**Kick-off: portable bevelling machine**

Steel fabricators and pipe fitters still grind weld bevels by hand. It is slow, and the angle wanders. We want a hand-held, mains-powered bevelling machine that mills an even 45° chamfer along the edges of plate, pipe ends and holes. Expect 3,000 a year. It is a premium tool: buyers pay for a true bevel and a long life, though not for waste.

What it must do:

- Bevel at least 5 mm deep, measured down the edge, in several passes. The last pass, from 3.5 to 5 mm, should run at 2 m/min in mild steel.
- Set depth without tools, to 0.2 mm or finer, and hold it under vibration.
- Follow straight and curved edges, including holes from 22 mm across.
- Cut mild steel, stainless and aluminium. The user must be able to slow the cutter to half speed or less.
- Let the user renew worn cutting edges on site, with edges any tool dealer stocks.

Handling:

- Two-handed, with a front handle that mounts from the left or the right, whichever side the work leaves free. Each handle takes a 200 N push.
- 4.6 kg at most without the cord.
- For the van racking, ready to use: at most 480 mm long without the loose cord, and 340 mm high.

Surroundings: outdoor sites and workshops up to 40 °C, with steel chips and grinding dust. Supply is 230 V from a socket fused at 10 A, often with a doubtful earth, so it must be double insulated and meet IEC 62841.

We assemble in-house and have CNC turning and milling. Regular suppliers cover sheet metal, forging, castings, sintering, plastics and rubber, extrusions, springs, gear cutting, heat treatment, grinding, plating, motors and electronics.

**Design reasoning**

**What the cut asks for**

The last pass decides the power. Going from 3.5 to 5 mm removes (25 − 12.25)/2 = 6.4 mm² of section. At 2 m/min that is 212 mm³/s, and at about 2.5 J/mm³ it takes 530 W at the edge. Hand feed is jerky and inserts wear, so I double that. With motor and gear losses I arrive at 1,500 W input, or 6.5 A at 230 V, inside the 10 A fuse.

I choose carbide inserts and 6,000 rpm. Across a 5 mm bevel that gives 360 to 550 m/min, which suits aluminium and is brisk for mild steel. Stainless wants about a third of it, so the control should reach 2,000 rpm. At full speed 1,500 W is 2.4 N m; I size the drive for 4 N m to cover a snatch. For the handles I take 250 N, a quarter over the brief.

**Where the motor goes**

A motor driving the cutter directly would need 2.4 N m instead of 0.6 N m. Motor size follows torque, and armature and stator already weigh 1.93 kg at the high speed. So I gear down from 23,300 rpm.

The motor could lie behind the cutter on bevel gears, as in an angle grinder. Its housing and cover are 163 mm long, so its centre would hang some 125 mm behind the cutter, far outside a deck of 59 mm radius, and would tip the tool off the plate. I stand it upright, with its axis 23 mm behind the spindle. Its weight then falls inside the deck, and the handles reach out in front and behind.

One helical stage does the reduction: 9 and 35 teeth of module 1, ratio 3.89, 5,990 rpm. The pinion is cut on the armature shaft. Its tips are 11.8 mm across, so it passes through its own 12 mm bearing. The wheel is right-handed and pushes the spindle up into its thrust bearing, the same way as the cut.

**A spindle inside a thread**

Depth could be set by sliding the deck on posts, but to set 0.2 mm by hand that needs a fine screw besides its clamp. I screw the deck up and down a barrel round the spindle instead. With M52 x 1.5 one turn is 1.5 mm, and fifteen ticks on a dial read 0.1 mm each. At least 13.5 mm of thread stays engaged from zero to full depth. A lever closes a ring on two sawn tongues of the deck body and squeezes them onto the barrel. An O-ring below the thread keeps chips out from the cutter's side. The 5 mm slit between the tongues lies open in the ring's gap and still needs a cover.

Deck body, clamp ring and barrel are hard-anodised aluminium. In steel they would weigh 0.70 kg instead of 0.24 and bring the machine to 5.02 kg, 0.42 over the limit. The deck plate rubs on the work, so it is steel.

The barrel limits the bearings. A 4 N m snatch at the roller's radius of 9.5 mm is 420 N. The lower radial bearing, with the next one 25 mm above it, sees 420 × 78/25 = 1,300 N. A 20 mm ball bearing, 6004, is 42 mm outside and would leave 1 mm of wall in a 44 mm neck. The needle bearing NA4904 is 37 mm and leaves 3.5 mm. Below it a 51104 takes the thrust. Above it a 6002 slides in its seat on three wave washers, which preload the spindle with 150 N. A closed needle cup steadies the top end beyond the gear.

**Following the edge**

The deck rides on the top face and a roller on the side; the cutting edge between them makes the bevel. The roller is 19 mm across, so it enters a 22 mm hole. It turns on its own two 695 bearings, so it rolls on the work while the cutter spins.

The head carries three standard triangular inserts, TPMT 1303, each with three edges. A 5 mm bevel needs 7.1 mm of edge and each side has about 11 mm straight. The head screws into the spindle by M12 x 1.5 in the direction that cutting tightens. With the deck screwed off, a 22 mm spanner and a hook spanner release it.

**Two handles**

The rear handle is a closed loop on two 4 mm pins in lugs on the motor housing. 250 N on the grip, 90 mm behind pins that stand 57 mm apart, makes a couple of 395 N. With the direct load that is about 13 MPa under the pins. The lugs' 3.4 mm webs and the 2.5 mm housing wall they pull on are still to be worked out.

The front grip sits on a bent tube that fits a socket on either side. A plain screwed end would fail here: 250 N at 127 mm puts 32 N m round the socket's axis and, in one of the two sockets, would unscrew it. So the bar ends in a pin with four flats tapered at 3°, drawn into a matching cast slot by a nut. The tube is 16 x 2 mm in S235, soft enough for its 24 mm bends. With the push at the middle of the grip, the longest lever is 148 mm, in the bend by the socket, so 37 N m on 275 mm³ gives 135 MPa against a yield of 235.

**Live parts, heat and dust**

The fan draws air in at the top, over the heat sink and windings, and out through three openings above the gears. The fourth side, toward the rear handle, is walled off. The speed board is live all over, so it is potted in a nylon tray. A wheel in the handle sets the speed, and a magnet on the shaft reports it. The triac and board give about 7.7 W to a folded aluminium sink of 66 cm². At 25 W/m²K and 85% effect it runs 55 K above the air.

**Making 3,000 a year**

Gear case and gear plate are die-cast in A380, which gives the socket slots and thin walls directly; seats, joint faces, threads and pin holes are machined. Housing, cover, handles, baffle and tray are moulded in PA6-GF30 with even walls and drafted bosses. Spindle and gear are case-hardened 16MnCr5, ground where bearings or bores need it. The head is 42CrMo4, toughened. The deck plate is laser-cut C45, hardened and ground flat. Deck body, barrel and nuts are turned. Deck body, barrel and clamp ring are then hard-anodised, with the barrel's bore masked for its press fit. I buy the motor parts, bearings, seals, switch, brushes, inserts, clamp lever and fasteners.

**Putting it together**

The barrel is pressed and pinned on the case's neck. The spindle goes in from below with its lower bearings; springs, ball bearing and gear follow from above. The gear plate, carrying the armature, drops onto two pins as the pinion turns into mesh. Then comes the motor housing with stator and brush holders, and four long screws close housing, plate and case together. The potted controller, brushes and cover follow, then the rear handle closed round its switch and cord, then the cutter, the deck and the front handle.

**Check against the brief**

- Bevel of 5 mm at 45°: met; the dial stops against the case at 6.3 mm.
- Last pass at 2 m/min: to be tested.
- Depth steps: met, 0.1 mm without tools. Holding under vibration: to be tested.
- Straight and curved edges, holes from 22 mm: met, with a 19 mm roller. In a 22 mm hole each pass may deepen the bevel by only 1.5 mm, or the cutter bites all round as it is lowered in. Thin-walled pipe touches the deck only beside its 40 mm hole, so how steadily it sits there is to be tested.
- Mild steel, stainless and aluminium, at half speed or less: to be tested; the control's firmware is still to be written.
- Edges renewed on site: met, with standard inserts and screws.
- Front handle from either side: met.
- 200 N on each handle: the front tube holds 250 N by the sum above. For the rear lugs it isn't shown until their webs and the wall behind them are calculated. The front socket is the weak spot: I estimate 105 to 135 MPa on its cast slot at 250 N, against a yield of 160. Repeated pushes on the slot's 0.5 mm corners must be worked out before release. To be tested.
- Length and height: met, 431 and 304 mm.
- Mass: not shown; the sum comes out only just under. Aluminium for deck body, clamp ring and barrel saves 0.70 × (1 − 2.7/7.85) = 0.46 kg of the 5.02 kg with steel ones and leaves 4.56 kg against 4.6. Wires and grease, some 30 g, make it 4.59 kg without the slit's cover, so close that it must be weighed. If it is over, the steel deck plate is the first piece to lighten. The softer deck's stiffness, wear and grip on the thread are to be tested.
- 10 A supply: met, 6.5 A; the switch is rated 10 A and the triac 16 A.
- Double insulation and IEC 62841: designed for, to be tested.
- 40 °C, chips and dust: to be tested, once the slit between the deck body's tongues has its cover. I expect the triac's junction near 110 °C.
- Long life: not shown. The gear teeth at 4 N m and the life of gears, bearings and brushes have to be calculated, then proved in a running test.
- Cost: not costed.

One limit comes with the roller. Its running face starts 0.6 mm below the bevel, so the plate must be about 1 mm thicker than the bevel is deep.

design.py (build123d, millimetres) builds the pieces and their assembly, and ends with product, the parts list, where each made piece names the folder of its shop programs. Its other words: bodies: what moves as one, the first standing still; joins: how the copies of a body hold; joints: a tree, each at 0 in the pose drawn; after: joints that move first; holds_by: the pair that keeps a setting, or hand, or load; stops: copies that meet at the end of a range; couples: gears, screws, belts and cables; cables: drawn only; order: each copy with the way it comes from, and how far; show: about six seconds of the product at work; stands: false if it is held, hung or bolted down; comes_out: pulls right out; in_place: wound, tied or threaded where it sits; yearly: how many are made in a year; spec: the ratings, loads, sizes and flows of such a product. Part 1 of 3:

FILE: design.py
"""Portable bevelling machine, 230 V, 1500 W. Pieces on the spindle's and the motor's axis are drawn about that axis, at their height."""
from functools import cache
from math import acos, atan, copysign, cos, degrees, pi, radians, tan

from build123d import *


# Gears: one helical stage, 3.9 to 1; the wheel is right-handed, so that it pushes the spindle up into its thrust bearing
MODULE, PINION_TEETH, GEAR_TEETH, HELIX, SHIFT, BACKLASH = 1, 9, 35, 17, 0.4, 0.1
MOTOR_X = round(MODULE * (PINION_TEETH + GEAR_TEETH) / 2 / cos(radians(HELIX)), 1)
PINION_D, GEAR_D = 11.8, round(MODULE * (GEAR_TEETH / cos(radians(HELIX)) + 2 - 2 * SHIFT), 1)  # the pinion's tips pass through its bearing
GEAR_Z, GEAR_W, GEAR_BORE = 106, 11, 12
KEY_W, KEY_L, KEY_FLOOR, KEY_TOP = 4, 10, 3.5, 7.8  # DIN 6885 A
KEY_Z = GEAR_Z + GEAR_W / 2
# The gears run in grease, and the gear plate is bedded in liquid sealant

# Bearings: bore, outside, width, height of the lower face
THRUST, NEEDLE, SPINDLE_BALL, TOP_NEEDLE = (20, 35, 10, 51), (20, 37, 17, 64), (15, 32, 9, 93), (8, 12, 10, 120)
NOSE_SEAL, SEAL, FAN_BALL, TAIL_BALL = (30, 40, 4, 46), (12, 22, 4, 119.5), (12, 28, 8, 125), (7, 22, 7, 270)
THRUST_TOP, NEEDLE_TOP, NOSE_SEAL_TOP, SEAL_TOP = (size[3] + size[2] for size in (THRUST, NEEDLE, NOSE_SEAL, SEAL))
PRESS, RING_PRESS, CASTING_PRESS = 0.02, 0.01, 0.03  # interference of the gear and in the gear plate, of a ring in steel, and in the warm neck
# The 6002 slides in its seat, and nested wave washers under it draw the spindle up against the 51104 with 150 N
WAVES, WAVE_D, WAVE_BORE, WAVE_T, WAVE_H, SLIDING_SEAT = 3, 31.6, 26.4, 0.4, 1.6, SPINDLE_BALL[1] + 0.02
WAVE_Z = SPINDLE_BALL[3] - WAVE_H - (WAVES - 1) * WAVE_T
SLEEVE_D, SLEEVE_BORE, TAIL_SEAT, TAIL_PLAY = 25.7, 21.7, 25.3, 0.5  # the rubber round the tail bearing is squeezed 17%
LOWER_BALL, UPPER_BALL = (5, 13, 4, 6.5), (5, 13, 4, 12)
# Circlips, DIN 471 and 472: groove, free edge, thickness, lower face
GEAR_CLIP, NEEDLE_CLIP, CASE_CLIP, PLATE_CLIP = (11.5, 14.6, 1, 117), (19, 23.4, 1.2, NEEDLE_TOP), (33.7, 28, 1.2, WAVE_Z - 1.2), (29.4, 24.2, 1.2, 133)

# Turned contours are (diameter, z) or (diameter, z, chamfer), from the lower end up
ROLLER_D, ROLLER_Z, ROLLER_TOP, ROLLER_RIM, ROLLER_SEAT = 19, 6.5, 16, 16.5, LOWER_BALL[1] - RING_PRESS  # the rim guides on 0.6 of uncut edge
ROLLER_OUT = [(ROLLER_D, ROLLER_Z, 0.6), (ROLLER_D, ROLLER_RIM, 0.1)]
ROLLER_IN = [(ROLLER_SEAT, ROLLER_Z, 0.3), (ROLLER_SEAT, 10.5), (11.5, 10.5), (11.5, 11.85), (ROLLER_SEAT, 11.85), (ROLLER_SEAT, ROLLER_TOP, 0.3),
             (17, ROLLER_TOP), (18, ROLLER_RIM)]  # 695 seats, and room for the inserts' corners
ROLLER_SPACER = (7.5, 5.1, 10.5, 12)  # outside, bore, from, to
WASHER_OUT = [(37, THRUST_TOP - 3), (37, NEEDLE[3])]
WASHER_IN = [(35.1, THRUST_TOP - 3), (35.1, THRUST_TOP), (30, THRUST_TOP), (30, NEEDLE[3])]  # centres the 51104
GEAR_SPACER = (20, 15.1, 102, GEAR_Z)

NOSE_Z, NOSE_FLATS, FLATS_TOP, HEAD_THREAD = 36, 22, 45.5, (12, 1.5, 41, 59)  # 22 mm spanner, M12 x 1.5
SPINDLE_SEATS = [(NOSE_SEAL[0], NOSE_SEAL[3], THRUST[3]), (20 + RING_PRESS, THRUST[3], NEEDLE_TOP + 2), (15 + RING_PRESS, SPINDLE_BALL[3], 105.5),
                 (GEAR_BORE, 105.5, 119), (TOP_NEEDLE[0], 119, 128.5)]  # ground: diameter, from, to
SPINDLE_OUT = [(28, NOSE_Z, 0.5), (28, NOSE_SEAL[3] - 2), *[p for d, z0, z1 in SPINDLE_SEATS[:2] for p in ((d, z0), (d, z1))],
               (19.8, NEEDLE_TOP + 2.5), (19.8, SPINDLE_BALL[3], 0.4), *[p for d, z0, z1 in SPINDLE_SEATS[2:] for p in ((d, z0), (d, z1, 0.4))]]
SPINDLE_IN = [(13, NOSE_Z, 0.5), (13, HEAD_THREAD[2]), (12, HEAD_THREAD[2]), (12, HEAD_THREAD[3]), (10.5, HEAD_THREAD[3]), (10.5, 62), (0, 64)]
STEM_THREAD, HEAD_RELIEF, HEAD_D = (5, 0.8, 0, 7.5), (10, 40, 43), 36
HEAD_OUT = [(5, 0, 0.6), (5, ROLLER_TOP), (7.2, ROLLER_TOP), (7.2, 16.6), (16.6, 16.6), (HEAD_D, 26.3), (HEAD_D, NOSE_Z, 0.5),
            (12.97, NOSE_Z), (12.97, HEAD_RELIEF[1]), (12, HEAD_RELIEF[1]), (12, 56, 1.1)]
NOTCH_W, NOTCH_DEPTH, NOTCH_Z, NOTCH_R = 5, 2.5, 29, 1.5  # in the head's collar, for a hook spanner DIN 1810 A 34-36
INSERTS, INSERT_IC, INSERT_T, INSERT_RELIEF, BEVEL = 3, 7.94, 3.18, 11, 45  # ISO 1832 TPMT 1303
INSERT_TIP = Vector(8.5, ROLLER_TOP)  # radius and height of its lower corner
INSERT_AT = INSERT_TIP + Vector(INSERT_IC, 0).rotate(Axis.Z, BEVEL + 30)  # radius and height of its screw
INSERT_SCREW_AT = INSERT_AT + Vector(0.1, 0).rotate(Axis.Z, BEVEL + 90)  # off centre, so that it draws the insert into both walls
FLUTE_X, FLUTE_TOP, FLUTE_R = 3.7, 30, 2.5
SEAT_WALL = (0.5, 2.2)  # between these depths the seat's walls slope with the insert's flanks
SEAT_STEPS = [(0.3, SEAT_WALL[0]), (-SEAT_WALL[1] * tan(radians(INSERT_RELIEF)), INSERT_T)]  # play and depth: clear of the idle edges, and of the foot
SEAT_RELIEF = INSERT_AT + Vector(INSERT_IC - 2.7, 0).rotate(Axis.Z, BEVEL + 90)

# Deck, for bevels 0 to 6 deep, drawn at 5
DEPTH, DECK_THREAD, DECK_PITCH = 5, 52, 1.5
DECK_D, DECK_T, DECK_HOLE, DECK_TOP, DECK_EDGE = 118, 2.8, 40, 24.8, 0.9
DECK_SCREWS, DECK_PCD, DECK_TAP, DECK_DRILL, DECK_SINK = 3, 52, 9, 11, (4.5, 9.4)  # ISO 10642 M4
BAND_D, RING_Z, DIAL_Z, BODY_TOP, DIAL_TOP = 63, 63, 75.3, 85, 89.7
BODY_THREAD, BARREL_THREAD, DECK_MINOR = (57.5, 80), (61.5, 84), 50.4
O_RING_BORE, O_RING_CORD, O_RING_GROOVE = 49, 1.5, (46.5, 47.2, 49.2)  # the ring passes clear through the deck's thread
BODY_OUT = [(60.5, DECK_TOP, 0.4), (60.5, 42.5), (BAND_D, 43.5), (BAND_D, RING_Z, 0.4), (57, RING_Z), (57, 74, 0.3), (55, 74), (55, BODY_TOP, 0.3)]
BODY_IN = [(42, DECK_TOP, 0.5), (42, 38), (O_RING_BORE, 38), (O_RING_BORE, 54), (DECK_MINOR, 56), (DECK_MINOR, BODY_THREAD[0]),
           (DECK_THREAD, BODY_THREAD[0]), (DECK_THREAD, BODY_THREAD[1]), (52.4, BODY_THREAD[1]), (52.4, BODY_TOP, 0.3)]
SLOTS, SLOT_W, SLOT_Y, SLIT_W = (RING_Z, 73.5), 1.5, 9.5, 5  # free two threaded tongues, which the clamp ring bends onto the barrel
NECK_D, NECK_Z, NECK_GRIP, CASE_Z = 44, NOSE_SEAL[3], 84, 91
NECK_OUT = [(NECK_D - 0.08, NECK_Z, 0.6), (NECK_D - 0.08, NECK_GRIP - 0.5), (NECK_D, NECK_GRIP), (NECK_D, CASE_Z)]  # the barrel grips between the bearings
BARREL_OUT = [(O_RING_BORE - 0.2, NECK_Z, 0.4), (O_RING_BORE - 0.2, BARREL_THREAD[0] - 1.6), (DECK_THREAD, BARREL_THREAD[0]), (DECK_THREAD, CASE_Z, 0.3)]
BARREL_IN = [(NECK_D - 0.06, NECK_Z, 0.3), (NECK_D - 0.06, CASE_Z, 0.8)]  # pressed on the neck
BARREL_PIN_Z, BARREL_PIN_D = 85.5, 3
BARREL_PIN_L, PIN_HOLE_FLOOR = 8, 17.5  # the pin's hole is really drilled through barrel and neck together
TURN_LINES = [(DECK_THREAD - 0.4, z, z + 0.5) for z in (DIAL_TOP - DEPTH + k * DECK_PITCH for k in range(4))]  # whole turns, from depth 0
DIAL_OUT = [(BAND_D, DIAL_Z, 0.3), (BAND_D, 85.5), (53.5, DIAL_TOP)]
DIAL_IN = [(55.1, DIAL_Z, 0.3), (55.1, BODY_TOP), (52.4, BODY_TOP), (52.4, DIAL_TOP)]
TICKS, TICK_D, TICK_DEPTH = 15, 1, 0.2  # 0.1 of depth each
DIAL_SCREW_ANGLE, DIAL_SCREW_Z = 12, 79.5
RING_BORE, RING_H, RING_GAP, RING_LUG, RING_SLOPE, RING_BOLT, RING_REACH, RING_HOLE = 57, 12, 6, 18, 30, 39, 46, 6.6
LEVER_STUD, LEVER_SEAT, LEVER_HUB, LEVER_L, LEVER_H = 30, 6, 26, 63, 39

# Gear case and gear plate
CASE_R, CASE_TOP, PLATE_TOP, HOUSING_Z, STOCK = 46, 128, 132, 141, 0.5
CORNER, POST_FROM, SCREW_AT, SCREW_SEAT, SCREW_HOLE = 40, 22.3, 33.5, 116, 5.3
CASE_SCREWS = [(i * SCREW_AT, j * SCREW_AT) for i in (-1, 1) for j in (-1, 1)]
REGISTER_D, SPIGOT_D, REGISTER_Z, DOWEL_D, DOWEL_H = 83, 82.8, 125, 7.5, 2
CASE_PINS, CASE_PIN, CASE_PIN_HOLE = [(-27.5, 36.5), (27.5, -36.5)], (3, 10), 6  # put the plate's needle cup in line with the spindle
CASE_PIN_DRILL, CASE_PIN_TIGHT, CASE_PIN_FREE = 2.7, CASE_PIN[0] - 0.02, CASE_PIN[0] + 0.01
NEEDLE_FLOOR, BOSS_TOP = TOP_NEEDLE[3] + TOP_NEEDLE[2], 104.5
NECK_IN = [(NOSE_SEAL[1], NECK_Z, 0.4), (NOSE_SEAL[1], NOSE_SEAL_TOP), (37.2, NOSE_SEAL_TOP), (37.2, NEEDLE[3] - 0.5), (NEEDLE[1] - CASTING_PRESS, NEEDLE[3] + 0.2),
           (NEEDLE[1] - CASTING_PRESS, NEEDLE_TOP), (SLIDING_SEAT, NEEDLE_TOP, 0.5), (SLIDING_SEAT, BOSS_TOP)]
SEAL_LEAD, SEAL_PRESS = 0.5, 0.2  # chamfer of the oil seal's seat, and oversize of a seal's rubber-covered steel case (ISO 6194)
SOCKET_Z, SOCKET_D, SOCKET_FACE, SOCKET_THREAD, SOCKET_TAP, SOCKET_FLOOR = 108.5, 29.5, 48, (22, 1.5), 36, 33.5

# Front handle, along its socket's axis
BAR_D, BAR_WALL, BAR_R, BAR_SPAN, BAR_RISE, BAR_END, BAR_LEG = 16, 2, 24, 132.5, 16, 44, 24
SOCKET_SLOT, SLOT_FLOOR, WEDGE = (10.8, 7.4, 0.5), 17.5, 3  # cast: size at its floor, and the slope of its walls and of the pin's four flats
PIN_TIP, PIN_COLLAR, PIN_GROOVE, PIN_FLANGE = SLOT_FLOOR + 1, SOCKET_FLOOR + 1, (14.4, 37.7, 39.3), 43  # 1 of room to wedge in
PIN_OUT = [(12.3, PIN_TIP), (13.4, PIN_COLLAR), (BAR_D, PIN_COLLAR, 0.3), (BAR_D, PIN_FLANGE), (17.5, PIN_FLANGE), (17.5, BAR_END), (11.9, BAR_END), (11.9, 60, 0.5)]
NUT_FLATS, NUT_FLATS_Z, NUT_RELIEF, NUT_KNURL = 22, 57.5, (20, 46, 49), (49.5, 57)  # 22 mm spanner
NUT_SLIDE = 1.7  # slid back against the flange, the nut bares the groove for its retaining ring
NUT_OUT = [(22, 37.9, 1.1), (22, 49), (27, 49, 0.5), (27, 63, 0.5)]
NUT_IN = [(17.8, NUT_OUT[0][1]), (17.8, PIN_GROOVE[2]), (16.3, PIN_GROOVE[2]), (16.3, PIN_FLANGE - NUT_SLIDE), (17.8, PIN_FLANGE - NUT_SLIDE),
          (17.8, 63, 0.3)]  # wedges the pin in by the retaining ring, and draws it out by its flange
GRIP_NUT = (11.9, 8, BAR_END, BAR_END + 18)  # tapped M8
GRIP_Y, GRIP_L, GRIP_FLANGE, GRIP_END, GRIP_WEB, GRIP_WASHER = 62, 124, 66, 54, 3.5, 1.6

# Motor housing and cover
SEAM_Z, HOUSING_R, SEAM_R, HOUSING_WALL, BULGE_X, BULGE_R = 258.5, 45.5, 44, 2.5, -14, 34.4
BRUSH_Z, BRUSH_BOSS, BRUSH_FACE, HOLDER_D, HOLDER_SCREW_Y, COMMUTATOR_R, BRUSH_L = 258, 27.7, 50, 22, 34, 15, 27.6
STATOR_D, STATOR_Z, STATOR_TOP, STATOR_BORE, STATOR_SCREW_Y = 83.5, 172, 222, 47, 36
FAN_D, FAN_Z, FAN_H = 72, HOUSING_Z + 2, 7  # inside the baffle, above the outlets
SHIELD = (32, 11, 265, 267.5)  # 9 of air round it from the commutator to the tail bearing
STATOR_RIBS, MAGNET_Z, MAGNET_H = (50, 130, 230, 310), 278, 3  # the ribs centre the stator
BAFFLE_R, BAFFLE_T, WIRE_Z, HOLDER_SEAT = 43.7, 2.5, 235, 278.5
LUG_X, LUG_Z, LUG_W, LUG_PIN = 52, (151, 208), 8, (4, 26)  # carry the handle
COVER_SCREWS, COVER_SEAT, COVER_TOP, COVER_WALL = [(-30.5, -33.5), (-30.5, 33.5), (36, 0)], 269, 304, 2.5
COVER_PILOT = 243.2  # floor of the cover screws' blind holes
VENTS, VENT_W, VENT_Z = [156, 164, 172, 180, 188, 196, 204, -24, -16, 16, 24], 2.6, 266

# Speed controller: potted in a tray that shuts the sensing ring in; the heat sink lies on top and hangs down behind the vents
TRAY_Z, TRAY_WALL, TRAY_FRONT, TRAY_REAR, TRAY_SIDE, POST_D = 282, 1.5, -32, 26, 29.5, 6.4
TRAY = [(TRAY_FRONT, -19, 3), (-21, -TRAY_SIDE, 3), (TRAY_REAR, -TRAY_SIDE, 7), (TRAY_REAR, TRAY_SIDE, 7), (-21, TRAY_SIDE, 3), (TRAY_FRONT, 19, 3)]
BOARD_Z, BOARD_T, PARTS_H, BOARD_SCREWS = 285.5, 1.6, 3.4, [(-17.3, 0), (17.3, 0)]
SINK_Z, SINK_T, SINK_FOOT, SINK_SIDE, SINK_FRONT, SINK_GAP, SINK_HOLE = 292, 2, 262, 23, 13, 8, 3.4
SINK_SLOTS, SINK_SLOT_W, SINK_SLOT_L = (-4.5, 4.5), 3, 22
TRIAC_AT, TRIAC_TAB, TRIAC_PINS = (-12, 9), 1.3, [(15.5, 2.54), (19.8, 0), (15.5, -2.54)]  # A1, A2 and gate from its screw, staggered for creepage
PAD_PITCH, WIRE_D, THIN_WIRE_D = 3.6, 2.2, 1
PADS = {"live": (19.5, 21), "motor": (19.5, 11), "neutral": (20.5, -10), "return": (20.5, -15.5), "wheel": (-28, 9), "thermistor": (-28, -9)}
PAD_ROWS = {"wheel": (-1, 0, 1), "thermistor": (-0.5, 0.5)}

# Loop handle: outlines are (x, height, corner radius), and each half is drawn lying on its parting face
WALL, BOX_HALF, GRIP_HALF, LOOP_HALF = 2.5, 21, 16.5, 17.5
BOX = [(56, 121), (85, 121), (85, 245), (56, 245)]
NOSE_X, CORD_Z, CORD_D, GUARD_END = 221, 185, 7.8, 294
GRIP = [(75, 162.5), (185, 162.5, 300), (NOSE_X, 167.5), (NOSE_X, 199.8), (150, 205.8, 500), (98.7, 203.3, 11), (98.7, 240), (75, 240)]
LOOP = [(82.7, 92.5, 12), (147, 96.5, 440), (240, 124.5, 18), (207, 189, 3.8), (197.5, 189, 3.8), (221.5, 131.5, 7), (147, 109.3, 400), (95.3, 105.8, 3),
        (95.3, 117, 4.5), (91.7, 122, 3), (91.7, 156.4, 1.5), (137.5, 156.4, 4), (160, 188.5, 4), (128, 188.5, 30), (82.7, 182, 4)]
PAD = [(141, 158), (198.5, 158), (194, 181, 6), (156.5, 181, 4)]
FLANK = [(150, 182), (199.5, 182), (199.5, 188.5), (150, 188.5)]
NOSE_BAND = [(200.5, 186), (216, 165), (216, 210), (198, 210)]
STUDS = [(158.5 + 5.5 * k, 177.2) for k in range(6)] + [(161.3 + 5.5 * k, 173.4) for k in range(5)]
HANDLE_SCREWS, HANDLE_SEAT = [(89.5, 227), (75, 135), (146, 193), (180, 191), (225.4, 134), (94, 100.2)], 6  # from the far side
PILOT_DEPTHS = (12.5, 18.4, 13.5, 13.5, 15, 15)
SWITCH_AT, SWITCH, TRIGGER_W, TRIGGER_TRAVEL = (115, 177), (44, 28, 19), 16, 6
LOCK_AT, LOCK_D, LOCK_RING, LOCK_TRAVEL = (122, 172), 11, 19, 3
WHEEL_X, WHEEL_Z, WHEEL_Y, WHEEL_D, WHEEL_W, WHEEL_FLUTES = 71, 177, 10, 26, 10.5, 24
WHEEL_FRAME, BOX_GROOVE = (75.3, WHEEL_Z, 13.4, 22, 1.5), (76, 146, 0.8, 36)
POT_X, POT, POT_SHAFT = 84.5, (5.5, 11, 9.5), 6
CAPACITOR_AT, CAPACITOR = (89.5, 207), (8.5, 26, 16)
RIB_FROM = 4  # the wires pass between the two halves' ribs
CLAMP_X, CLAMP_SPAN, CLAMP_BORE, CLAMP_T = 203, 17, 6.8, 3


def outline(points):
    """A face through (x, y) or (x, y, corner radius)."""
    with BuildSketch() as sketch:
        with BuildLine():
            FilletPolyline([p[:2] for p in points], radius=[p[2] if len(p) > 2 else 0 for p in points], close=True)
        make_face()
    return sketch.face()


def oblong(x, y, w, h, r=0):
    return [(x + i * w / 2, y + j * h / 2, r) for i, j in ((-1, -1), (1, -1), (1, 1), (-1, 1))]


def prism(points, z0, z1, taper=1, inset=0):
    """An outline at z0 that narrows by its taper on the way to z1."""
    face = outline(points)
    if inset:
        face = Face(face.outer_wire().offset_2d(-inset, Kind.INTERSECTION))
    solid = Solid.extrude(Pos(Z=z0) * face, (0, 0, z1 - z0))
    sides = [f for f in solid.faces() if abs(f.normal_at().Z) < 0.5]
    return solid.draft(sides, Plane((0, 0, z0), z_dir=(0, 0, z1 - z0)), taper) if taper else solid


def revolved(points):
    """A solid about z, through (radius, z) or (radius, z, corner radius)."""
    return Solid.revolve(Plane.XZ * outline(points), 360, Axis.Z)


def peg(d, z0, z1, taper=1, at=(0, 0)):
    """A cone of diameter d at z0 that narrows by its taper on the way to z1."""
    return Pos(*at) * revolved([(0, z0), (d / 2, z0), (d / 2 - abs(z1 - z0) * tan(radians(taper)), z1), (0, z1)])


def tube(d, bore, z0, z1):
    return revolved([(bore / 2, z0), (d / 2, z0), (d / 2, z1), (bore / 2, z1)])


def chamfered(contour, inside=False):
    """A turned contour as plain (diameter, z), its chamfers worked in."""
    points = []
    for k, (d, z, *size) in enumerate(contour):
        if not size:
            points.append((d, z))
            continue
        across = (d + size[0] * (2 if inside else -2), z)
        starts = k == 0 or contour[k - 1][1] == z
        points += [across, (d, z + size[0])] if starts else [(d, z - size[0]), across]
    return points


def turned(outside, inside=None):
    bore = chamfered(inside, True) if inside else [(0, outside[0][1]), (0, outside[-1][1])]
    if bore[-1][1] < outside[-1][1]:
        bore.append((0, outside[-1][1]))
    return revolved([(d / 2, z) for d, z in chamfered(outside) + bore[::-1]])


def along_x(x=0, y=0, z=0):
    return Pos(x, y, z) * Rot(Y=90)


def along_y(side, x=0, z=0):
    """Turns z toward +y or -y."""
    return Plane((x, 0, z), x_dir=(1, 0, 0), z_dir=(0, side, 0)).location

def gear_teeth(teeth, d, helix, shift, backlash, z0, z1):
    """Helical involute teeth of 20 degrees; at the wheel's lower face one of them lies on +x."""
    slant, pressure = cos(radians(helix)), tan(radians(20))
    pitch = MODULE * teeth / 2 / slant
    base, root, tip = pitch * cos(atan(pressure / slant)), pitch + MODULE * (shift - 1.25), d / 2
    involute = lambda r: tan(acos(min(base / r, 1))) - acos(min(base / r, 1))
    half = (pi / 2 + 2 * shift * pressure - backlash / MODULE) / teeth + involute(pitch)
    flank = lambda r, k, side: Vector(r, 0).rotate(Axis.Z, 360 * k / teeth + side * degrees(half - involute(r)))
    start, twist = max(base, root), degrees(tan(radians(helix)) / pitch)
    with BuildSketch() as section:
        with BuildLine():
            for k in range(teeth):
                for side in (-1, 1):
                    ThreePointArc([flank(r, k, side) for r in (start, (start + tip) / 2, tip)])
                    if root < base:
                        Line(flank(root, k, side), flank(base, k, side))
                Line(flank(tip, k, -1), flank(tip, k, 1))
                Line(flank(root, k, 1), flank(root, k + 1, -1))
        make_face()
    return Pos(Z=z0) * Rot(Z=twist * (z0 - GEAR_Z)) * Solid.extrude_linear_with_rotation(section.face(), (0, 0, 0), (0, 0, z1 - z0), twist * (z1 - z0))


# Cutter, spindle and deck

def make_guide_roller():
    return turned(ROLLER_OUT, ROLLER_IN)


def make_roller_spacer():
    return tube(*ROLLER_SPACER)

def make_thrust_washer():
    return turned(WASHER_OUT, WASHER_IN)


def make_gear_spacer():
    return tube(*GEAR_SPACER)


def insert_outline(play=0, r=0):
    return [(*tuple(INSERT_AT + Vector(INSERT_IC + 2 * play, 0).rotate(Axis.Z, BEVEL + 90 + 120 * k))[:2], r) for k in range(3)]


def insert_places():
    """Each insert's cutting face, which looks the way it turns: clockwise from above."""
    return [Rot(Z=360 * k / INSERTS) * Plane.XZ.location for k in range(INSERTS)]


def make_milling_head():
    with BuildSketch() as relief:  # clears the insert's inner corner
        SlotCenterPoint(INSERT_AT, SEAT_RELIEF, 2 * FLUTE_R)
    with BuildPart() as head:
        add(turned(HEAD_OUT))
        add(tube(14, *HEAD_RELIEF), mode=Mode.SUBTRACT)
        with Locations(insert_places()):
            add(prism([(FLUTE_X, 10), (25, 10), (25, FLUTE_TOP), (FLUTE_X, FLUTE_TOP, FLUTE_R)], 0, 20, 0), mode=Mode.SUBTRACT)  # flute
            add([prism(insert_outline(play), 0, -depth, 0) for play, depth in SEAT_STEPS], mode=Mode.SUBTRACT)  # seat
            add(prism(insert_outline(), 0, -SEAT_WALL[1] - 0.5, INSERT_RELIEF), mode=Mode.SUBTRACT)
            add(Solid.extrude(relief.face(), (0, 0, -INSERT_T)), mode=Mode.SUBTRACT)
            add(peg(3, 0, -13, 0, INSERT_SCREW_AT), mode=Mode.SUBTRACT)  # M3
            add(prism(oblong(0, NOTCH_Z + 5, NOTCH_W, 10, NOTCH_R), HEAD_D / 2 - NOTCH_DEPTH, HEAD_D, 0), mode=Mode.SUBTRACT)
    return head.part


def clip_groove(clip, below=False):
    """Diameter and ends of a circlip's groove; its play lies away from the load."""
    d, _, thick, z = clip
    return (d, z - 0.1, z + thick) if below else (d, z, z + thick + 0.1)


def make_spindle():
    with BuildPart() as spindle:
        add(turned(SPINDLE_OUT, SPINDLE_IN))
        for clip in (NEEDLE_CLIP, GEAR_CLIP):
            add(tube(22, *clip_groove(clip)), mode=Mode.SUBTRACT)
        with BuildSketch(Plane.XY.offset(FLATS_TOP)):
            with GridLocations(NOSE_FLATS + 10, 0, 2, 1):
                Rectangle(10, 30)
        extrude(amount=NOSE_Z - FLATS_TOP, mode=Mode.SUBTRACT)
        with BuildSketch(Plane.YZ.offset(KEY_FLOOR)):
            with Locations((0, KEY_Z)):
                SlotOverall(KEY_L, KEY_W, rotation=90)
        extrude(amount=KEY_W, mode=Mode.SUBTRACT)
    return spindle.part


def make_spindle_gear():
    with BuildPart() as gear:
        add(gear_teeth(GEAR_TEETH, GEAR_D, HELIX, -SHIFT, BACKLASH, GEAR_Z, GEAR_Z + GEAR_W))
        with BuildSketch(Plane.XY.offset(GEAR_Z)):
            Circle((GEAR_BORE - PRESS) / 2)
            Rectangle(KEY_TOP, KEY_W, align=(Align.MIN, Align.CENTER))
        extrude(amount=GEAR_W, mode=Mode.SUBTRACT)
    return gear.part


def deck_screw_places():
    return [Vector(DECK_PCD / 2, 0).rotate(Axis.Z, 360 * k / DECK_SCREWS) for k in range(DECK_SCREWS)]


def make_deck_plate():
    with BuildPart() as plate:
        Cylinder(DECK_D / 2, DECK_T, align=(Align.CENTER, Align.CENTER, Align.MAX))
        chamfer(plate.edges().filter_by(GeomType.CIRCLE), DECK_EDGE)
        Hole(DECK_HOLE / 2)
        with Locations([Pos(p) * Pos(Z=-DECK_T) * Rot(X=180) for p in deck_screw_places()]):
            CounterSinkHole(DECK_SINK[0] / 2, DECK_SINK[1] / 2, counter_sink_angle=90)
    return plate.part


def make_deck_body():
    with BuildPart() as body:
        add(turned(BODY_OUT, BODY_IN))
        with Locations([(0, SLOT_Y, z) for z in SLOTS]):
            Box(BAND_D, BAND_D, SLOT_W, align=(Align.CENTER, Align.MIN, Align.MIN), mode=Mode.SUBTRACT)
        with Locations((0, SLOT_Y, SLOTS[0])):
            Box(SLIT_W, BAND_D, SLOTS[1] - SLOTS[0], align=(Align.CENTER, Align.MIN, Align.MIN), mode=Mode.SUBTRACT)
        with Locations([Pos(p) * Pos(Z=DECK_TOP) for p in deck_screw_places()]):
            add(revolved([(0, 0), (2, 0), (2, DECK_TAP), (1.65, DECK_TAP), (1.65, DECK_DRILL), (0, DECK_DRILL + 1)]), mode=Mode.SUBTRACT)  # M4
    return body.part


def make_inner_barrel():
    with BuildPart() as barrel:
        add(turned(BARREL_OUT, BARREL_IN))
        add([tube(DECK_THREAD + 1, *groove) for groove in (O_RING_GROOVE, *TURN_LINES)], mode=Mode.SUBTRACT)
        add(along_y(1, z=BARREL_PIN_Z) * peg(BARREL_PIN_D, 0, DECK_THREAD, 0), mode=Mode.SUBTRACT)
    return barrel.part


def tick_line():
    """Ends of a tick's axis, over the dial's cone and past both its edges."""
    low, high = (Vector(d / 2, 0, z) for d, z in DIAL_OUT[1:])
    way = (high - low).normalized()
    lift = way.rotate(Axis.Y, 90) * (TICK_D / 2 - TICK_DEPTH)
    return low - way + lift, high + way + lift


def make_dial_ring():
    low, high = tick_line()
    with BuildPart() as dial:
        add(turned(DIAL_OUT, DIAL_IN))
        with PolarLocations(0, TICKS):
            add(Solid.make_cylinder(TICK_D / 2, (high - low).length, Plane(low, z_dir=high - low)), mode=Mode.SUBTRACT)
        add(along_x(z=DIAL_SCREW_Z) * peg(4, 0, BAND_D, 0), mode=Mode.SUBTRACT)  # M4
    return dial.part


def clamp_ring_outline():
    """The lugs' shoulders leave the ring at a tangent."""
    root = Vector(BAND_D / 2, 0).rotate(Axis.Z, RING_SLOPE)
    seat = root.Y + (root.X - RING_LUG) / tan(radians(RING_SLOPE))
    with BuildSketch() as sketch:
        with BuildLine():
            ThreePointArc((-root.X, root.Y), (0, -BAND_D / 2), root)
            FilletPolyline(root, (RING_LUG, seat), (RING_LUG, RING_REACH), (-RING_LUG, RING_REACH), (-RING_LUG, seat), (-root.X, root.Y), radius=2)
        make_face()
    return sketch.face()


def make_clamp_ring():
    with BuildPart() as ring:
        extrude(clamp_ring_outline(), RING_H, dir=(0, 0, 1))
        with BuildSketch():
            Circle(RING_BORE / 2)
            Rectangle(RING_GAP, RING_REACH, align=(Align.CENTER, Align.MIN))
        extrude(amount=RING_H, mode=Mode.SUBTRACT)
        with Locations(along_x(0, RING_BOLT, RING_H / 2)):
            add([peg(RING_HOLE, 0, -RING_LUG, 0), peg(6, 0, RING_LUG, 0)], mode=Mode.SUBTRACT)  # clearance, and M6
    return ring.part


# Gear case and gear plate

def case_slope(rows):
    """The case's underside, through (x, radius, z)."""
    return Solid.make_loft([Wire.make_circle(r, Plane.XY.offset(z).shift_origin((x, 0, z))) for x, r, z in rows], ruled=True)


def socket_pockets():
    """Core out the metal under the sockets."""
    return [prism(oblong(MOTOR_X, side * 24.5, 16, 12, 4), SOCKET_Z - 10, 90, -2) for side in (-1, 1)]


@cache
def gear_case_casting():
    top, motor = CASE_TOP + STOCK, (MOTOR_X, 0)
    with BuildPart() as room:  # the gears' room
        add(case_slope([(5, 21.5, 95.5), (MOTOR_X, 40, 110), (MOTOR_X, REGISTER_D / 2 - STOCK, top)]))
        add(peg(47, top, 95, 1.5))  # round the gear
        add(peg(38, BOSS_TOP, 90, -2), mode=Mode.SUBTRACT)  # bearing boss
        for side in (-1, 1):
            for w, h, y in ((SOCKET_D, 14.5, SOCKET_FLOOR - 3), (25, 10.5, SLOT_FLOOR - 3)):
                boss = prism(oblong(MOTOR_X, side * (y + 15), w - 1, 30), SOCKET_Z + h, 90, -2)
                add(boss.fillet(h - 2, boss.edges().group_by(Axis.Z)[-1].filter_by(Axis.Y)), mode=Mode.SUBTRACT)
        add(peg(GEAR_D + 2.5, BOSS_TOP + 0.3, top, -2))  # clears the gear of the sockets' bosses
    with BuildPart() as case:
        add(case_slope([(3, 25.3, CASE_Z), (MOTOR_X - 2, 43.5, 105.5), (MOTOR_X, 45.6, 109), (MOTOR_X, CASE_R, top)]))
        add(peg(54, top, CASE_Z - STOCK, 0.8))
        add(peg(NECK_D + 2 * STOCK, NECK_Z - STOCK, CASE_Z, -0.8))
        add(prism(oblong(*motor, 2 * CORNER, 2 * CORNER, 4), top, SCREW_SEAT, 1.5))
        with Locations([(MOTOR_X + x, y) for x, y in CASE_SCREWS]):
            add(peg(10, SCREW_SEAT, 95, -2), mode=Mode.SUBTRACT)  # room for the screw heads
            add(peg(SCREW_HOLE - 0.2, SCREW_SEAT, top, 1.5), mode=Mode.SUBTRACT)
        add(peg(1.8, 96, 90, -2, (-26.7, 0)), mode=Mode.SUBTRACT)  # index mark
        with Locations([along_y(side, MOTOR_X, SOCKET_Z) for side in (-1, 1)]):
            add(revolved([(0, 18), (SOCKET_D / 2 + 0.6, 18), (SOCKET_D / 2, SOCKET_FACE, 1.2), (0, SOCKET_FACE)]))
        add([room.part, *socket_pockets()], mode=Mode.SUBTRACT)
        add(revolved([(0, 40), (19.7, 40), (19.3, NOSE_SEAL_TOP - STOCK), (18.1, NOSE_SEAL_TOP - STOCK), (17.5, NEEDLE_TOP - STOCK), (15.5, NEEDLE_TOP - STOCK),
                      (15, GEAR_Z), (0, GEAR_Z)]), mode=Mode.SUBTRACT)
        for side in (-1, 1):
            with Locations(along_y(side, MOTOR_X, SOCKET_Z) * Rot(Z=side * BAR_RISE)):
                add(peg(19.8, SOCKET_FACE, SOCKET_FLOOR + STOCK, 1.5), mode=Mode.SUBTRACT)
                add(prism(oblong(0, 0, *SOCKET_SLOT), SLOT_FLOOR, SOCKET_TAP, -WEDGE), mode=Mode.SUBTRACT)
    return case.part


def case_pin_hole(d, way):
    """Reamed from the joint face, up or down, and ending in its drill's point."""
    end = [(d / 2, 0), (CASE_PIN_DRILL / 2, 0), (CASE_PIN_DRILL / 2, 1), (0, 1.5)]
    return revolved([(0, CASE_TOP), (d / 2, CASE_TOP), *[(r, CASE_TOP + way * (CASE_PIN_HOLE + z)) for r, z in end]])


def make_gear_case():
    with BuildPart() as case:
        add(gear_case_casting())
        split(bisect_by=Plane.XY.offset(CASE_TOP), keep=Keep.BOTTOM)
        add(peg(64, 40, CASE_Z, 0) - turned(NECK_OUT), mode=Mode.SUBTRACT)
        add(revolved([(0, NECK_Z), *[(d / 2, z) for d, z in chamfered(NECK_IN, True)], (0, NECK_IN[-1][1])]), mode=Mode.SUBTRACT)
        add(peg(*clip_groove(CASE_CLIP, True), 0), mode=Mode.SUBTRACT)
        add(along_y(1, z=BARREL_PIN_Z) * peg(BARREL_PIN_D, PIN_HOLE_FLOOR, NECK_D, 0), mode=Mode.SUBTRACT)
        add(peg(REGISTER_D, REGISTER_Z, CASE_TOP, 0, (MOTOR_X, 0)), mode=Mode.SUBTRACT)
        with Locations([(MOTOR_X + x, y) for x, y in CASE_SCREWS]):
            add(peg(SCREW_HOLE, SCREW_SEAT, CASE_TOP, 0), mode=Mode.SUBTRACT)
        with Locations([(MOTOR_X + x, y) for x, y in CASE_PINS]):
            add(case_pin_hole(CASE_PIN_TIGHT, -1), mode=Mode.SUBTRACT)
        with Locations([along_y(side, MOTOR_X, SOCKET_Z) for side in (-1, 1)]):
            add(peg(SOCKET_THREAD[0], SOCKET_TAP, SOCKET_FACE, 0), mode=Mode.SUBTRACT)  # M22 x 1.5
            add(peg(SOCKET_THREAD[0] - SOCKET_THREAD[1], SOCKET_FLOOR, SOCKET_FACE, 0), mode=Mode.SUBTRACT)
    return case.part


@cache
def gear_plate_casting():
    low, spindle, boss = CASE_TOP - STOCK, (-MOTOR_X, 0), SEAL[3]
    with BuildPart() as plate:
        add([peg(2 * CASE_R, low, PLATE_TOP, 2), peg(54, low, PLATE_TOP, 2, spindle)])
        with PolarLocations(0, 4):
            add(prism([(POST_FROM - 0.3, CORNER), (POST_FROM - 0.3, 36), (36, POST_FROM - 0.3), (CORNER, POST_FROM - 0.3), (CORNER, CORNER, 4)], low, HOUSING_Z + STOCK, 1.5))
        wall = revolved([(42.7, PLATE_TOP - 1), (CASE_R - 0.2, PLATE_TOP - 1), (HOUSING_R, HOUSING_Z + STOCK), (43.2, HOUSING_Z + STOCK)])
        add(wall & prism(oblong(CORNER, 0, CORNER, 2 * POST_FROM + 2), low, HOUSING_Z + 1, 0))  # shuts the side toward the handle
        with Locations(CASE_SCREWS):
            add([peg(SCREW_HOLE - 0.2, HOUSING_Z + STOCK, low, 1.5), peg(DOWEL_D - 0.4, HOUSING_Z + STOCK, HOUSING_Z - DOWEL_H, 3)], mode=Mode.SUBTRACT)
        add(revolved([(38, low), (38.2, REGISTER_Z + 0.5), (REGISTER_D / 2 + 0.4, REGISTER_Z + 0.5), (REGISTER_D / 2 + STOCK, low)]))  # spigot
        add(revolved([(0, boss), (14.5, boss), (14.7, 122), (17.3, 122), (17.6, low), (17.2, PLATE_TOP), (17, 136.5), (0, 136.5)]))
        add(peg(19.5, low, boss, 2, spindle))
        add(revolved([(0, 119), (9.9, 119), (10.1, 125.5), (13.2, 125.5), (13.6, 137), (0, 137)]), mode=Mode.SUBTRACT)
        add(peg(TOP_NEEDLE[1] - 0.6, boss, NEEDLE_FLOOR - 0.3, 2, spindle), mode=Mode.SUBTRACT)
    return plate.part


def make_gear_plate():
    with BuildPart() as plate:
        add(gear_plate_casting())
        split(bisect_by=Plane.XY.offset(HOUSING_Z), keep=Keep.BOTTOM)
        add(tube(120, SPIGOT_D, REGISTER_Z, CASE_TOP), mode=Mode.SUBTRACT)
        add([peg(SEAL[1], SEAL[3], SEAL_TOP, 0), peg(SEAL[1] + 2 * SEAL_LEAD, SEAL[3], SEAL[3] + 1, 45)], mode=Mode.SUBTRACT)
        add([peg(FAN_BALL[1] - PRESS, FAN_BALL[3], HOUSING_Z, 0), peg(*clip_groove(PLATE_CLIP), 0)], mode=Mode.SUBTRACT)
        add(peg(TOP_NEEDLE[1] - PRESS, SEAL[3], NEEDLE_FLOOR, 0, (-MOTOR_X, 0)), mode=Mode.SUBTRACT)
        with Locations(CASE_PINS):
            add(case_pin_hole(CASE_PIN_FREE, 1), mode=Mode.SUBTRACT)
        with Locations([(x, y, HOUSING_Z) for x, y in CASE_SCREWS]):
            CounterBoreHole(SCREW_HOLE / 2, DOWEL_D / 2, DOWEL_H + STOCK)
    return plate.part


# Front handle

def make_handle_bar():
    top = BAR_END + BAR_LEG + BAR_R
    with BuildPart() as bar:
        with BuildLine(Plane.XZ):
            FilletPolyline((0, BAR_END), (0, top), (-BAR_SPAN, top), (-BAR_SPAN, BAR_END), radius=BAR_R)
        with BuildSketch(Plane.XY.offset(BAR_END)):
            Circle(BAR_D / 2)
            Circle(BAR_D / 2 - BAR_WALL, mode=Mode.SUBTRACT)
        sweep()
    return bar.part


def pin_flats():
    """For each flat: the turn that sets it upright on +y, and its root as so turned."""
    length = PIN_COLLAR + 0.3 - SLOT_FLOOR
    roots = [Vector(0, size / 2 + length * tan(radians(WEDGE)), SLOT_FLOOR + length) for size in SOCKET_SLOT[1::-1] * 2]
    return [((WEDGE, 0, 90 * k), root.rotate(Axis.X, WEDGE)) for k, root in enumerate(roots)]

def make_handle_pin():
    with BuildPart() as pin:
        add(turned(PIN_OUT))
        add(tube(BAR_D + 1, *PIN_GROOVE), mode=Mode.SUBTRACT)
        with Locations([Rot(*turn).inverse() * Pos(root) for turn, root in pin_flats()]):
            Box(20, 5, 20, align=(Align.CENTER, Align.MIN, Align.MAX), mode=Mode.SUBTRACT)
    return pin.part


def make_locking_nut():
    with BuildPart() as nut:
        add(turned(NUT_OUT, NUT_IN))
        add(tube(23, *NUT_RELIEF), mode=Mode.SUBTRACT)
        with BuildSketch(Plane.XY.offset(NUT_FLATS_Z)):
            with GridLocations(NUT_FLATS + 10, 0, 2, 1):
                Rectangle(10, 30)
        extrude(amount=10, mode=Mode.SUBTRACT)
    return nut.part


def make_grip_nut():
    return tube(*GRIP_NUT)

def make_front_grip():
    flange, end, seat = GRIP_FLANGE / 2, GRIP_END / 2, GRIP_Y - BAR_END
    with BuildPart() as grip:
        add(revolved([(0, 0), (flange, 0, 1.4), (flange, 3.4, 1.4), (16.2, 4, 4), (15.8, 30, 300), (17, 62, 500), (15.8, 104, 14), (end - 3, 118.5, 3),
                      (end, 120, 1.5), (end, GRIP_L, 1.5), (0, GRIP_L)]))
        add(revolved([(0, seat + GRIP_WEB), (12.5, seat + GRIP_WEB, 1), (13.3, 105, 16), (20.8, 119.5, 3), (21.2, GRIP_L + 1), (0, GRIP_L + 1)]), mode=Mode.SUBTRACT)
        add(revolved([(10.6, -1), (14, -1), (13.3, seat), (10.9, seat)]), mode=Mode.SUBTRACT)  # cored round the bar's socket
        add([peg(BAR_D + 0.1, seat, -1, -0.5), peg(8.6, seat, seat + GRIP_WEB, -1)], mode=Mode.SUBTRACT)
        with BuildSketch(Plane.XY.offset(-1)):
            with GridLocations(GRIP_FLANGE + 5, 0, 2, 1):
                Circle(3)
        extrude(amount=7, mode=Mode.SUBTRACT)  # notches in both flanges
        with BuildSketch(Plane.XY.offset(GRIP_L)):
            with GridLocations(GRIP_END + 5, 0, 2, 1):
                Circle(3)
        extrude(amount=-8, mode=Mode.SUBTRACT)
    return grip.part


# Motor

def housing_radius(z):
    return HOUSING_R + (SEAM_R - HOUSING_R) * (z - HOUSING_Z) / (SEAM_Z - HOUSING_Z)


def housing_barrel(inset=0):
    """The housing's round body with its bulge in front."""
    top, foot = SEAM_Z - inset, HOUSING_Z - bool(inset)
    with BuildPart() as barrel:
        add(revolved([(0, foot), (HOUSING_R - inset, foot), (housing_radius(top) - inset, top), (0, top)]))
        with Locations((BULGE_X, 0)):
            add(revolved([(0, foot), (BULGE_R - inset, foot), (32.3 - inset, 256 - inset), (29.5 - inset, top), (0, top)]))
    return barrel.part


def housing_corners(inset=0):
    """The square foot that takes the four case screws."""
    side, foot = CORNER + 0.7, HOUSING_Z - bool(inset)
    square = [(-side, 0), (-CORNER, -CORNER, 4), (CORNER, -CORNER, 4), (side, 0), (CORNER, CORNER, 4), (-CORNER, CORNER, 4)]
    return prism(square, foot, 165, 1 if inset else 0, inset) & revolved([(0, foot), (60, foot), (60, 155 - inset), (42, 161 - inset), (0, 161 - inset)])


def housing_skin(rise, z0, z1):
    """The round body, raised between two heights."""
    return revolved([(0, z0), (housing_radius(z0) - 0.1, z0), (housing_radius(z0) + rise, z0 + 2.5 * rise), (housing_radius(z1) + rise, z1 - 0.1), (0, z1)])


def holder_bore():
    return revolved([(0, 10), (9.4, 10), (9.5, 22), (HOLDER_D / 2 + 0.05, 22), (HOLDER_D / 2 + 0.3, BRUSH_FACE + 1), (0, BRUSH_FACE + 1)])


def stadium(w, z0, z1):
    return oblong(0, (z0 + z1) / 2, w, z1 - z0, w / 2 - 0.01)


@cache
def make_motor_housing():
    deck, tail, seat = SEAM_Z - HOUSING_WALL, TAIL_BALL[3] + TAIL_BALL[2] + TAIL_PLAY, TAIL_SEAT / 2
    with BuildPart() as flank:  # pad, name band and cover lug of the near side
        add(housing_skin(1.5, 162, SEAM_Z) & Plane.XZ * prism([(-29, 153, 27), (38.4, 153), (38.4, 280), (-29, 280)], 22, 52, 25))
        add(housing_skin(2.9, 160, SEAM_Z - 0.2) & Plane.XZ * prism(stadium(BRUSH_BOSS + 0.4, 166, 272), 40, 52, 8))
        add(Plane.XZ * prism(stadium(22, 169, 256), 40, 52, -3) - housing_skin(1.9, 150, 270), mode=Mode.SUBTRACT)
        lug = Plane.XZ * prism(oblong(COVER_SCREWS[0][0], 250, 10.6, 16.8), 22, 38.5, 1)
        add(lug.fillet(3, lug.edges().group_by(Axis.Y)[0].sort_by(Edge.length.fget)[-2:]))
    with BuildPart() as housing:
        add([housing_barrel(), housing_corners(), flank.part, flank.part.mirror(Plane.XZ)])
        for z in LUG_Z:
            add(Plane.XZ * prism([(41, z - 9), (LUG_X, z - 4.5), (LUG_X, z + 4.5), (41, z + 9)], -1.7, 1.7, 0))
            add(along_y(1, LUG_X, z) * peg(10, -LUG_W / 2, LUG_W / 2, 0))
            add(along_y(1, LUG_X, z) * peg(LUG_PIN[0] - 0.03, -LUG_W, LUG_W, 0), mode=Mode.SUBTRACT)
        bosses = [prism(oblong(x + copysign(2, x), y + copysign(2, y), 12.4, 12.4, 4), HOUSING_Z - 1, 165, -1) for x, y in CASE_SCREWS]
        add([housing_barrel(HOUSING_WALL), housing_corners(HOUSING_WALL) - bosses], mode=Mode.SUBTRACT)
        add(peg(2 * BAFFLE_R + 0.4, HOUSING_Z, HOUSING_Z + BAFFLE_T, 1), mode=Mode.SUBTRACT)  # the baffle's seat
        with BuildSketch(Plane.XY.offset(deck)):  # air windows
            add(outline([(23.5, 7, 2), (38, 7, 2), (34, 19, 8), (24, 29.5, 2), (17, 29.5, 2), (17, 18, 2)]))
            mirror(about=Plane.XZ)
            mirror(about=Plane.YZ)
        extrude(amount=HOUSING_WALL, dir=(0, 0, 1), mode=Mode.SUBTRACT)
        add(revolved([(0, deck), (21.2, deck), (20.8, 273, 2), (15.4, 273), (15.2, tail + 2.5, 1), (10.3, tail + 2.5), (10.2, TRAY_Z), (0, TRAY_Z)]))  # bearing tower
        for angle in STATOR_RIBS:
            add(Rot(Z=angle) * prism(oblong(STATOR_D / 2 + 0.98, 0, 2, 1.6), STATOR_Z, 242, 0))
        for side in (-1, 1):  # bosses for brush holders, stator and holder screws
            add(along_y(side, z=BRUSH_Z) * revolved([(0, 14), (12.3, 14), (12.3, 19), (BRUSH_BOSS / 2 + 0.3, 21), (BRUSH_BOSS / 2, BRUSH_FACE, 1.2), (0, BRUSH_FACE)]))
            add([peg(8.4, STATOR_TOP, 247, -0.5, (0, side * STATOR_SCREW_Y)), prism(oblong(0, side * 41, 1.8, 4), STATOR_TOP, 247, -0.5)])
            add(peg(8.6, HOLDER_SEAT, 266, -1, (0, side * HOLDER_SCREW_Y)))
        add([peg(POST_D, TRAY_Z, 272, -1, at) for at in BOARD_SCREWS])
        add(prism(oblong(37.5, 0, 12, 9.8, 4), COVER_PILOT - HOUSING_WALL, deck + 1, -1) & housing_barrel(1))
        add([peg(9.8, COVER_PILOT - HOUSING_WALL, deck + 1, -0.5, at) & housing_barrel(1) for at in COVER_SCREWS[:2]])
        add(revolved([(0, 240), (18.6, 240), (18, 270.2, 1), (seat, 270.2), (seat, tail), (8.1, tail), (8, TRAY_Z + 1), (0, TRAY_Z + 1)]), mode=Mode.SUBTRACT)
        for side in (-1, 1):
            add(along_y(side, z=BRUSH_Z) * holder_bore(), mode=Mode.SUBTRACT)
            add(peg(3.5, STATOR_TOP, 244, 0.5, (0, side * STATOR_SCREW_Y)), mode=Mode.SUBTRACT)
            add(peg(3.5, HOLDER_SEAT, 266, 0.5, (0, side * HOLDER_SCREW_Y)), mode=Mode.SUBTRACT)
        add([peg(2.4, TRAY_Z, 273, 0.5, at) for at in BOARD_SCREWS], mode=Mode.SUBTRACT)
        with Locations(CASE_SCREWS):
            add(peg(DOWEL_D - 0.1, HOUSING_Z, HOUSING_Z - DOWEL_H, 1))
            add(peg(4, HOUSING_Z - DOWEL_H, 155, 0.5), mode=Mode.SUBTRACT)
        with Locations(COVER_SCREWS):
            add(peg(4, SEAM_Z + 1, COVER_PILOT, 0.5), mode=Mode.SUBTRACT)
        add(along_x(z=WIRE_Z) * peg(9, 47, 40, 1), mode=Mode.SUBTRACT)
    return housing.part


def cover_dome(inset=0):
    foot, screw = SEAM_Z - bool(inset), 5.3 + inset
    with BuildPart() as dome:
        add(revolved([(0, foot), (SEAM_R - inset, foot), (42.8 - inset, 298 - inset, 11 - inset), (0, 299 - inset)]))
        with Locations((5.5, 0)):
            add(revolved([(0, 280), (36.8 - inset, 280), (36 - inset, COVER_TOP - 2 - inset, 6 - inset), (0, COVER_TOP - inset)]))
        with Locations(COVER_SCREWS[:2]):
            add(peg(2 * screw, COVER_SEAT - inset, 306, -1), mode=Mode.SUBTRACT)
        add(prism(oblong(COVER_SCREWS[2][0] + 10, 0, 20 + 2 * screw, 2 * screw, screw - 0.1), COVER_SEAT - inset, 306, -1), mode=Mode.SUBTRACT)
    return dome.part


@cache
def cover_vents():
    return [Rot(Z=angle) * prism(oblong(44, 0, 13, VENT_W, 1.2), VENT_Z, 306, -0.5) for angle in VENTS]


@cache
def make_motor_cover():
    with BuildPart() as cover:
        add(cover_dome())
        for side in (-1, 1):
            add(along_y(side, z=BRUSH_Z) * revolved([(0, 36), (24, 36), (15.2, 44.8), (0, 45)]) & peg(100, SEAM_Z, 290, 0))  # blend to the brush boss
        add(cover_dome(COVER_WALL), mode=Mode.SUBTRACT)
        for x, y in COVER_SCREWS[:2]:
            add(prism(oblong(x, copysign(32.5, y), 10.2, 12, 3), SEAM_Z, COVER_SEAT, 1) - peg(79.5, SEAM_Z, COVER_SEAT, 1))
        add(prism(oblong(37.3, 0, 11.5, 9.6, 4), SEAM_Z, COVER_SEAT - 1, -1))
        with Locations(COVER_SCREWS):
            add(peg(SCREW_HOLE, COVER_SEAT, SEAM_Z, -1), mode=Mode.SUBTRACT)
        add(along_y(1, z=BRUSH_Z) * peg(BRUSH_BOSS + 0.6, -60, 60, 0), mode=Mode.SUBTRACT)
        add(cover_vents(), mode=Mode.SUBTRACT)
    return cover.part


def make_bearing_sleeve():
    return tube(SLEEVE_D, SLEEVE_BORE, TAIL_BALL[3], TAIL_BALL[3] + TAIL_BALL[2] + TAIL_PLAY)


def make_air_baffle():
    foot, top, roof = HOUSING_Z, HOUSING_Z + BAFFLE_T, FAN_Z + FAN_H + 1
    with BuildPart() as baffle:
        add([peg(2 * BAFFLE_R, foot, top, 1), peg(2 * (BULGE_R - HOUSING_WALL) - 0.4, foot, top, 1, (BULGE_X, 0))])
        add(revolved([(0, top), (42.3, top), (42.1, roof + 2, 3), (0, roof + 2)]))
        add(revolved([(0, foot), (40.3, foot), (40.1, roof, 1), (27.6, roof), (27.5, roof + 3), (0, roof + 3)]), mode=Mode.SUBTRACT)
    return baffle.part


# Speed controller

def board_outline():
    with BuildSketch() as board:
        add(outline(TRAY))
        offset(amount=-TRAY_WALL - 0.4)
        with Locations(BOARD_SCREWS):
            Circle(POST_D / 2 + 0.2, mode=Mode.SUBTRACT)
    return board.face()


def wire_places():
    return [((x, y + k * PAD_PITCH), THIN_WIRE_D if name in PAD_ROWS else WIRE_D) for name, (x, y) in PADS.items() for k in PAD_ROWS.get(name, [0])]


def make_circuit_board():
    with BuildPart() as board:
        extrude(board_outline(), BOARD_T, dir=(0, 0, 1))
        with Locations([(*at, BOARD_T) for at, d in wire_places() if d == WIRE_D]):
            Hole(0.75)
        with Locations([(TRIAC_AT[0] + x, TRIAC_AT[1] + y, BOARD_T) for x, y in TRIAC_PINS]):
            Hole(0.55)
    return board.part


def tray_hollow():
    with BuildPart() as hollow:
        add(prism(TRAY, SINK_Z, TRAY_Z + TRAY_WALL, 1, TRAY_WALL))
        with Locations(BOARD_SCREWS):  # posts that carry board and heat sink, and sleeve the screws
            add([peg(POST_D + 2, TRAY_Z, BOARD_Z), peg(POST_D, BOARD_Z, SINK_Z)], mode=Mode.SUBTRACT)
    return hollow.part


def wire_holes():
    return [peg(d + 0.1, TRAY_Z, BOARD_Z, 0, at) for at, d in wire_places()]


def make_board_tray():
    with BuildPart() as tray:
        add(prism(TRAY, SINK_Z, TRAY_Z))
        add([tray_hollow(), *wire_holes()], mode=Mode.SUBTRACT)
        add([peg(3.2, SINK_Z, TRAY_Z, -1, at) for at in BOARD_SCREWS], mode=Mode.SUBTRACT)
    return tray.part


def sink_outline(front, rear):
    """The heat sink from above: one flap runs out to front, two to rear."""
    half = [(front, SINK_FRONT), (TRAY_FRONT + 1, SINK_FRONT), (-22, SINK_SIDE), (rear, SINK_SIDE), (rear, SINK_GAP), (TRAY_REAR - 1, SINK_GAP)]
    return [(x, -y) for x, y in half] + half[::-1]


def make_heat_sink():
    bent = lambda r, z: outline([(TRAY_FRONT - r, SINK_FOOT), (TRAY_REAR + r, SINK_FOOT), (TRAY_REAR + r, z, r), (TRAY_FRONT - r, z, r)])
    with BuildPart() as sink:
        with BuildSketch(Plane.XZ):
            add(bent(2 * SINK_T, SINK_Z + SINK_T))
            add(bent(SINK_T, SINK_Z), mode=Mode.SUBTRACT)
        extrude(amount=TRAY_SIDE, both=True)
        add(prism(sink_outline(-40, 40), SINK_FOOT - 1, COVER_TOP, 0), mode=Mode.INTERSECT)
        add([prism(oblong(TRAY_FRONT, y, 10, SINK_SLOT_W), SINK_FOOT, SINK_FOOT + SINK_SLOT_L, 0) for y in SINK_SLOTS], mode=Mode.SUBTRACT)
        with Locations([(*at, SINK_Z + SINK_T) for at in (TRIAC_AT, *BOARD_SCREWS)]):
            Hole(SINK_HOLE / 2)
    return sink.part


# Loop handle

def grip_body(inset=0):
    """The grip with its neck: round along top and bottom, with smaller radii at the two ends."""
    body = prism(GRIP, -(inset > 0), GRIP_HALF - inset, 1, inset)
    rim = body.edges().group_by(Axis.Z)[-1]
    ends = [rim.sort_by(axis)[k] for axis, k in ((Axis.X, 0), (Axis.X, -1), (Axis.Y, -1))]
    body = body.fillet(13 - inset, [e for e in rim if e not in ends])
    for axis in (Axis.X, Axis.Y):
        body = body.fillet(4 - inset, [e for e in body.faces().sort_by(axis)[-1].edges() if e.center().Z > 0.5])
    return body
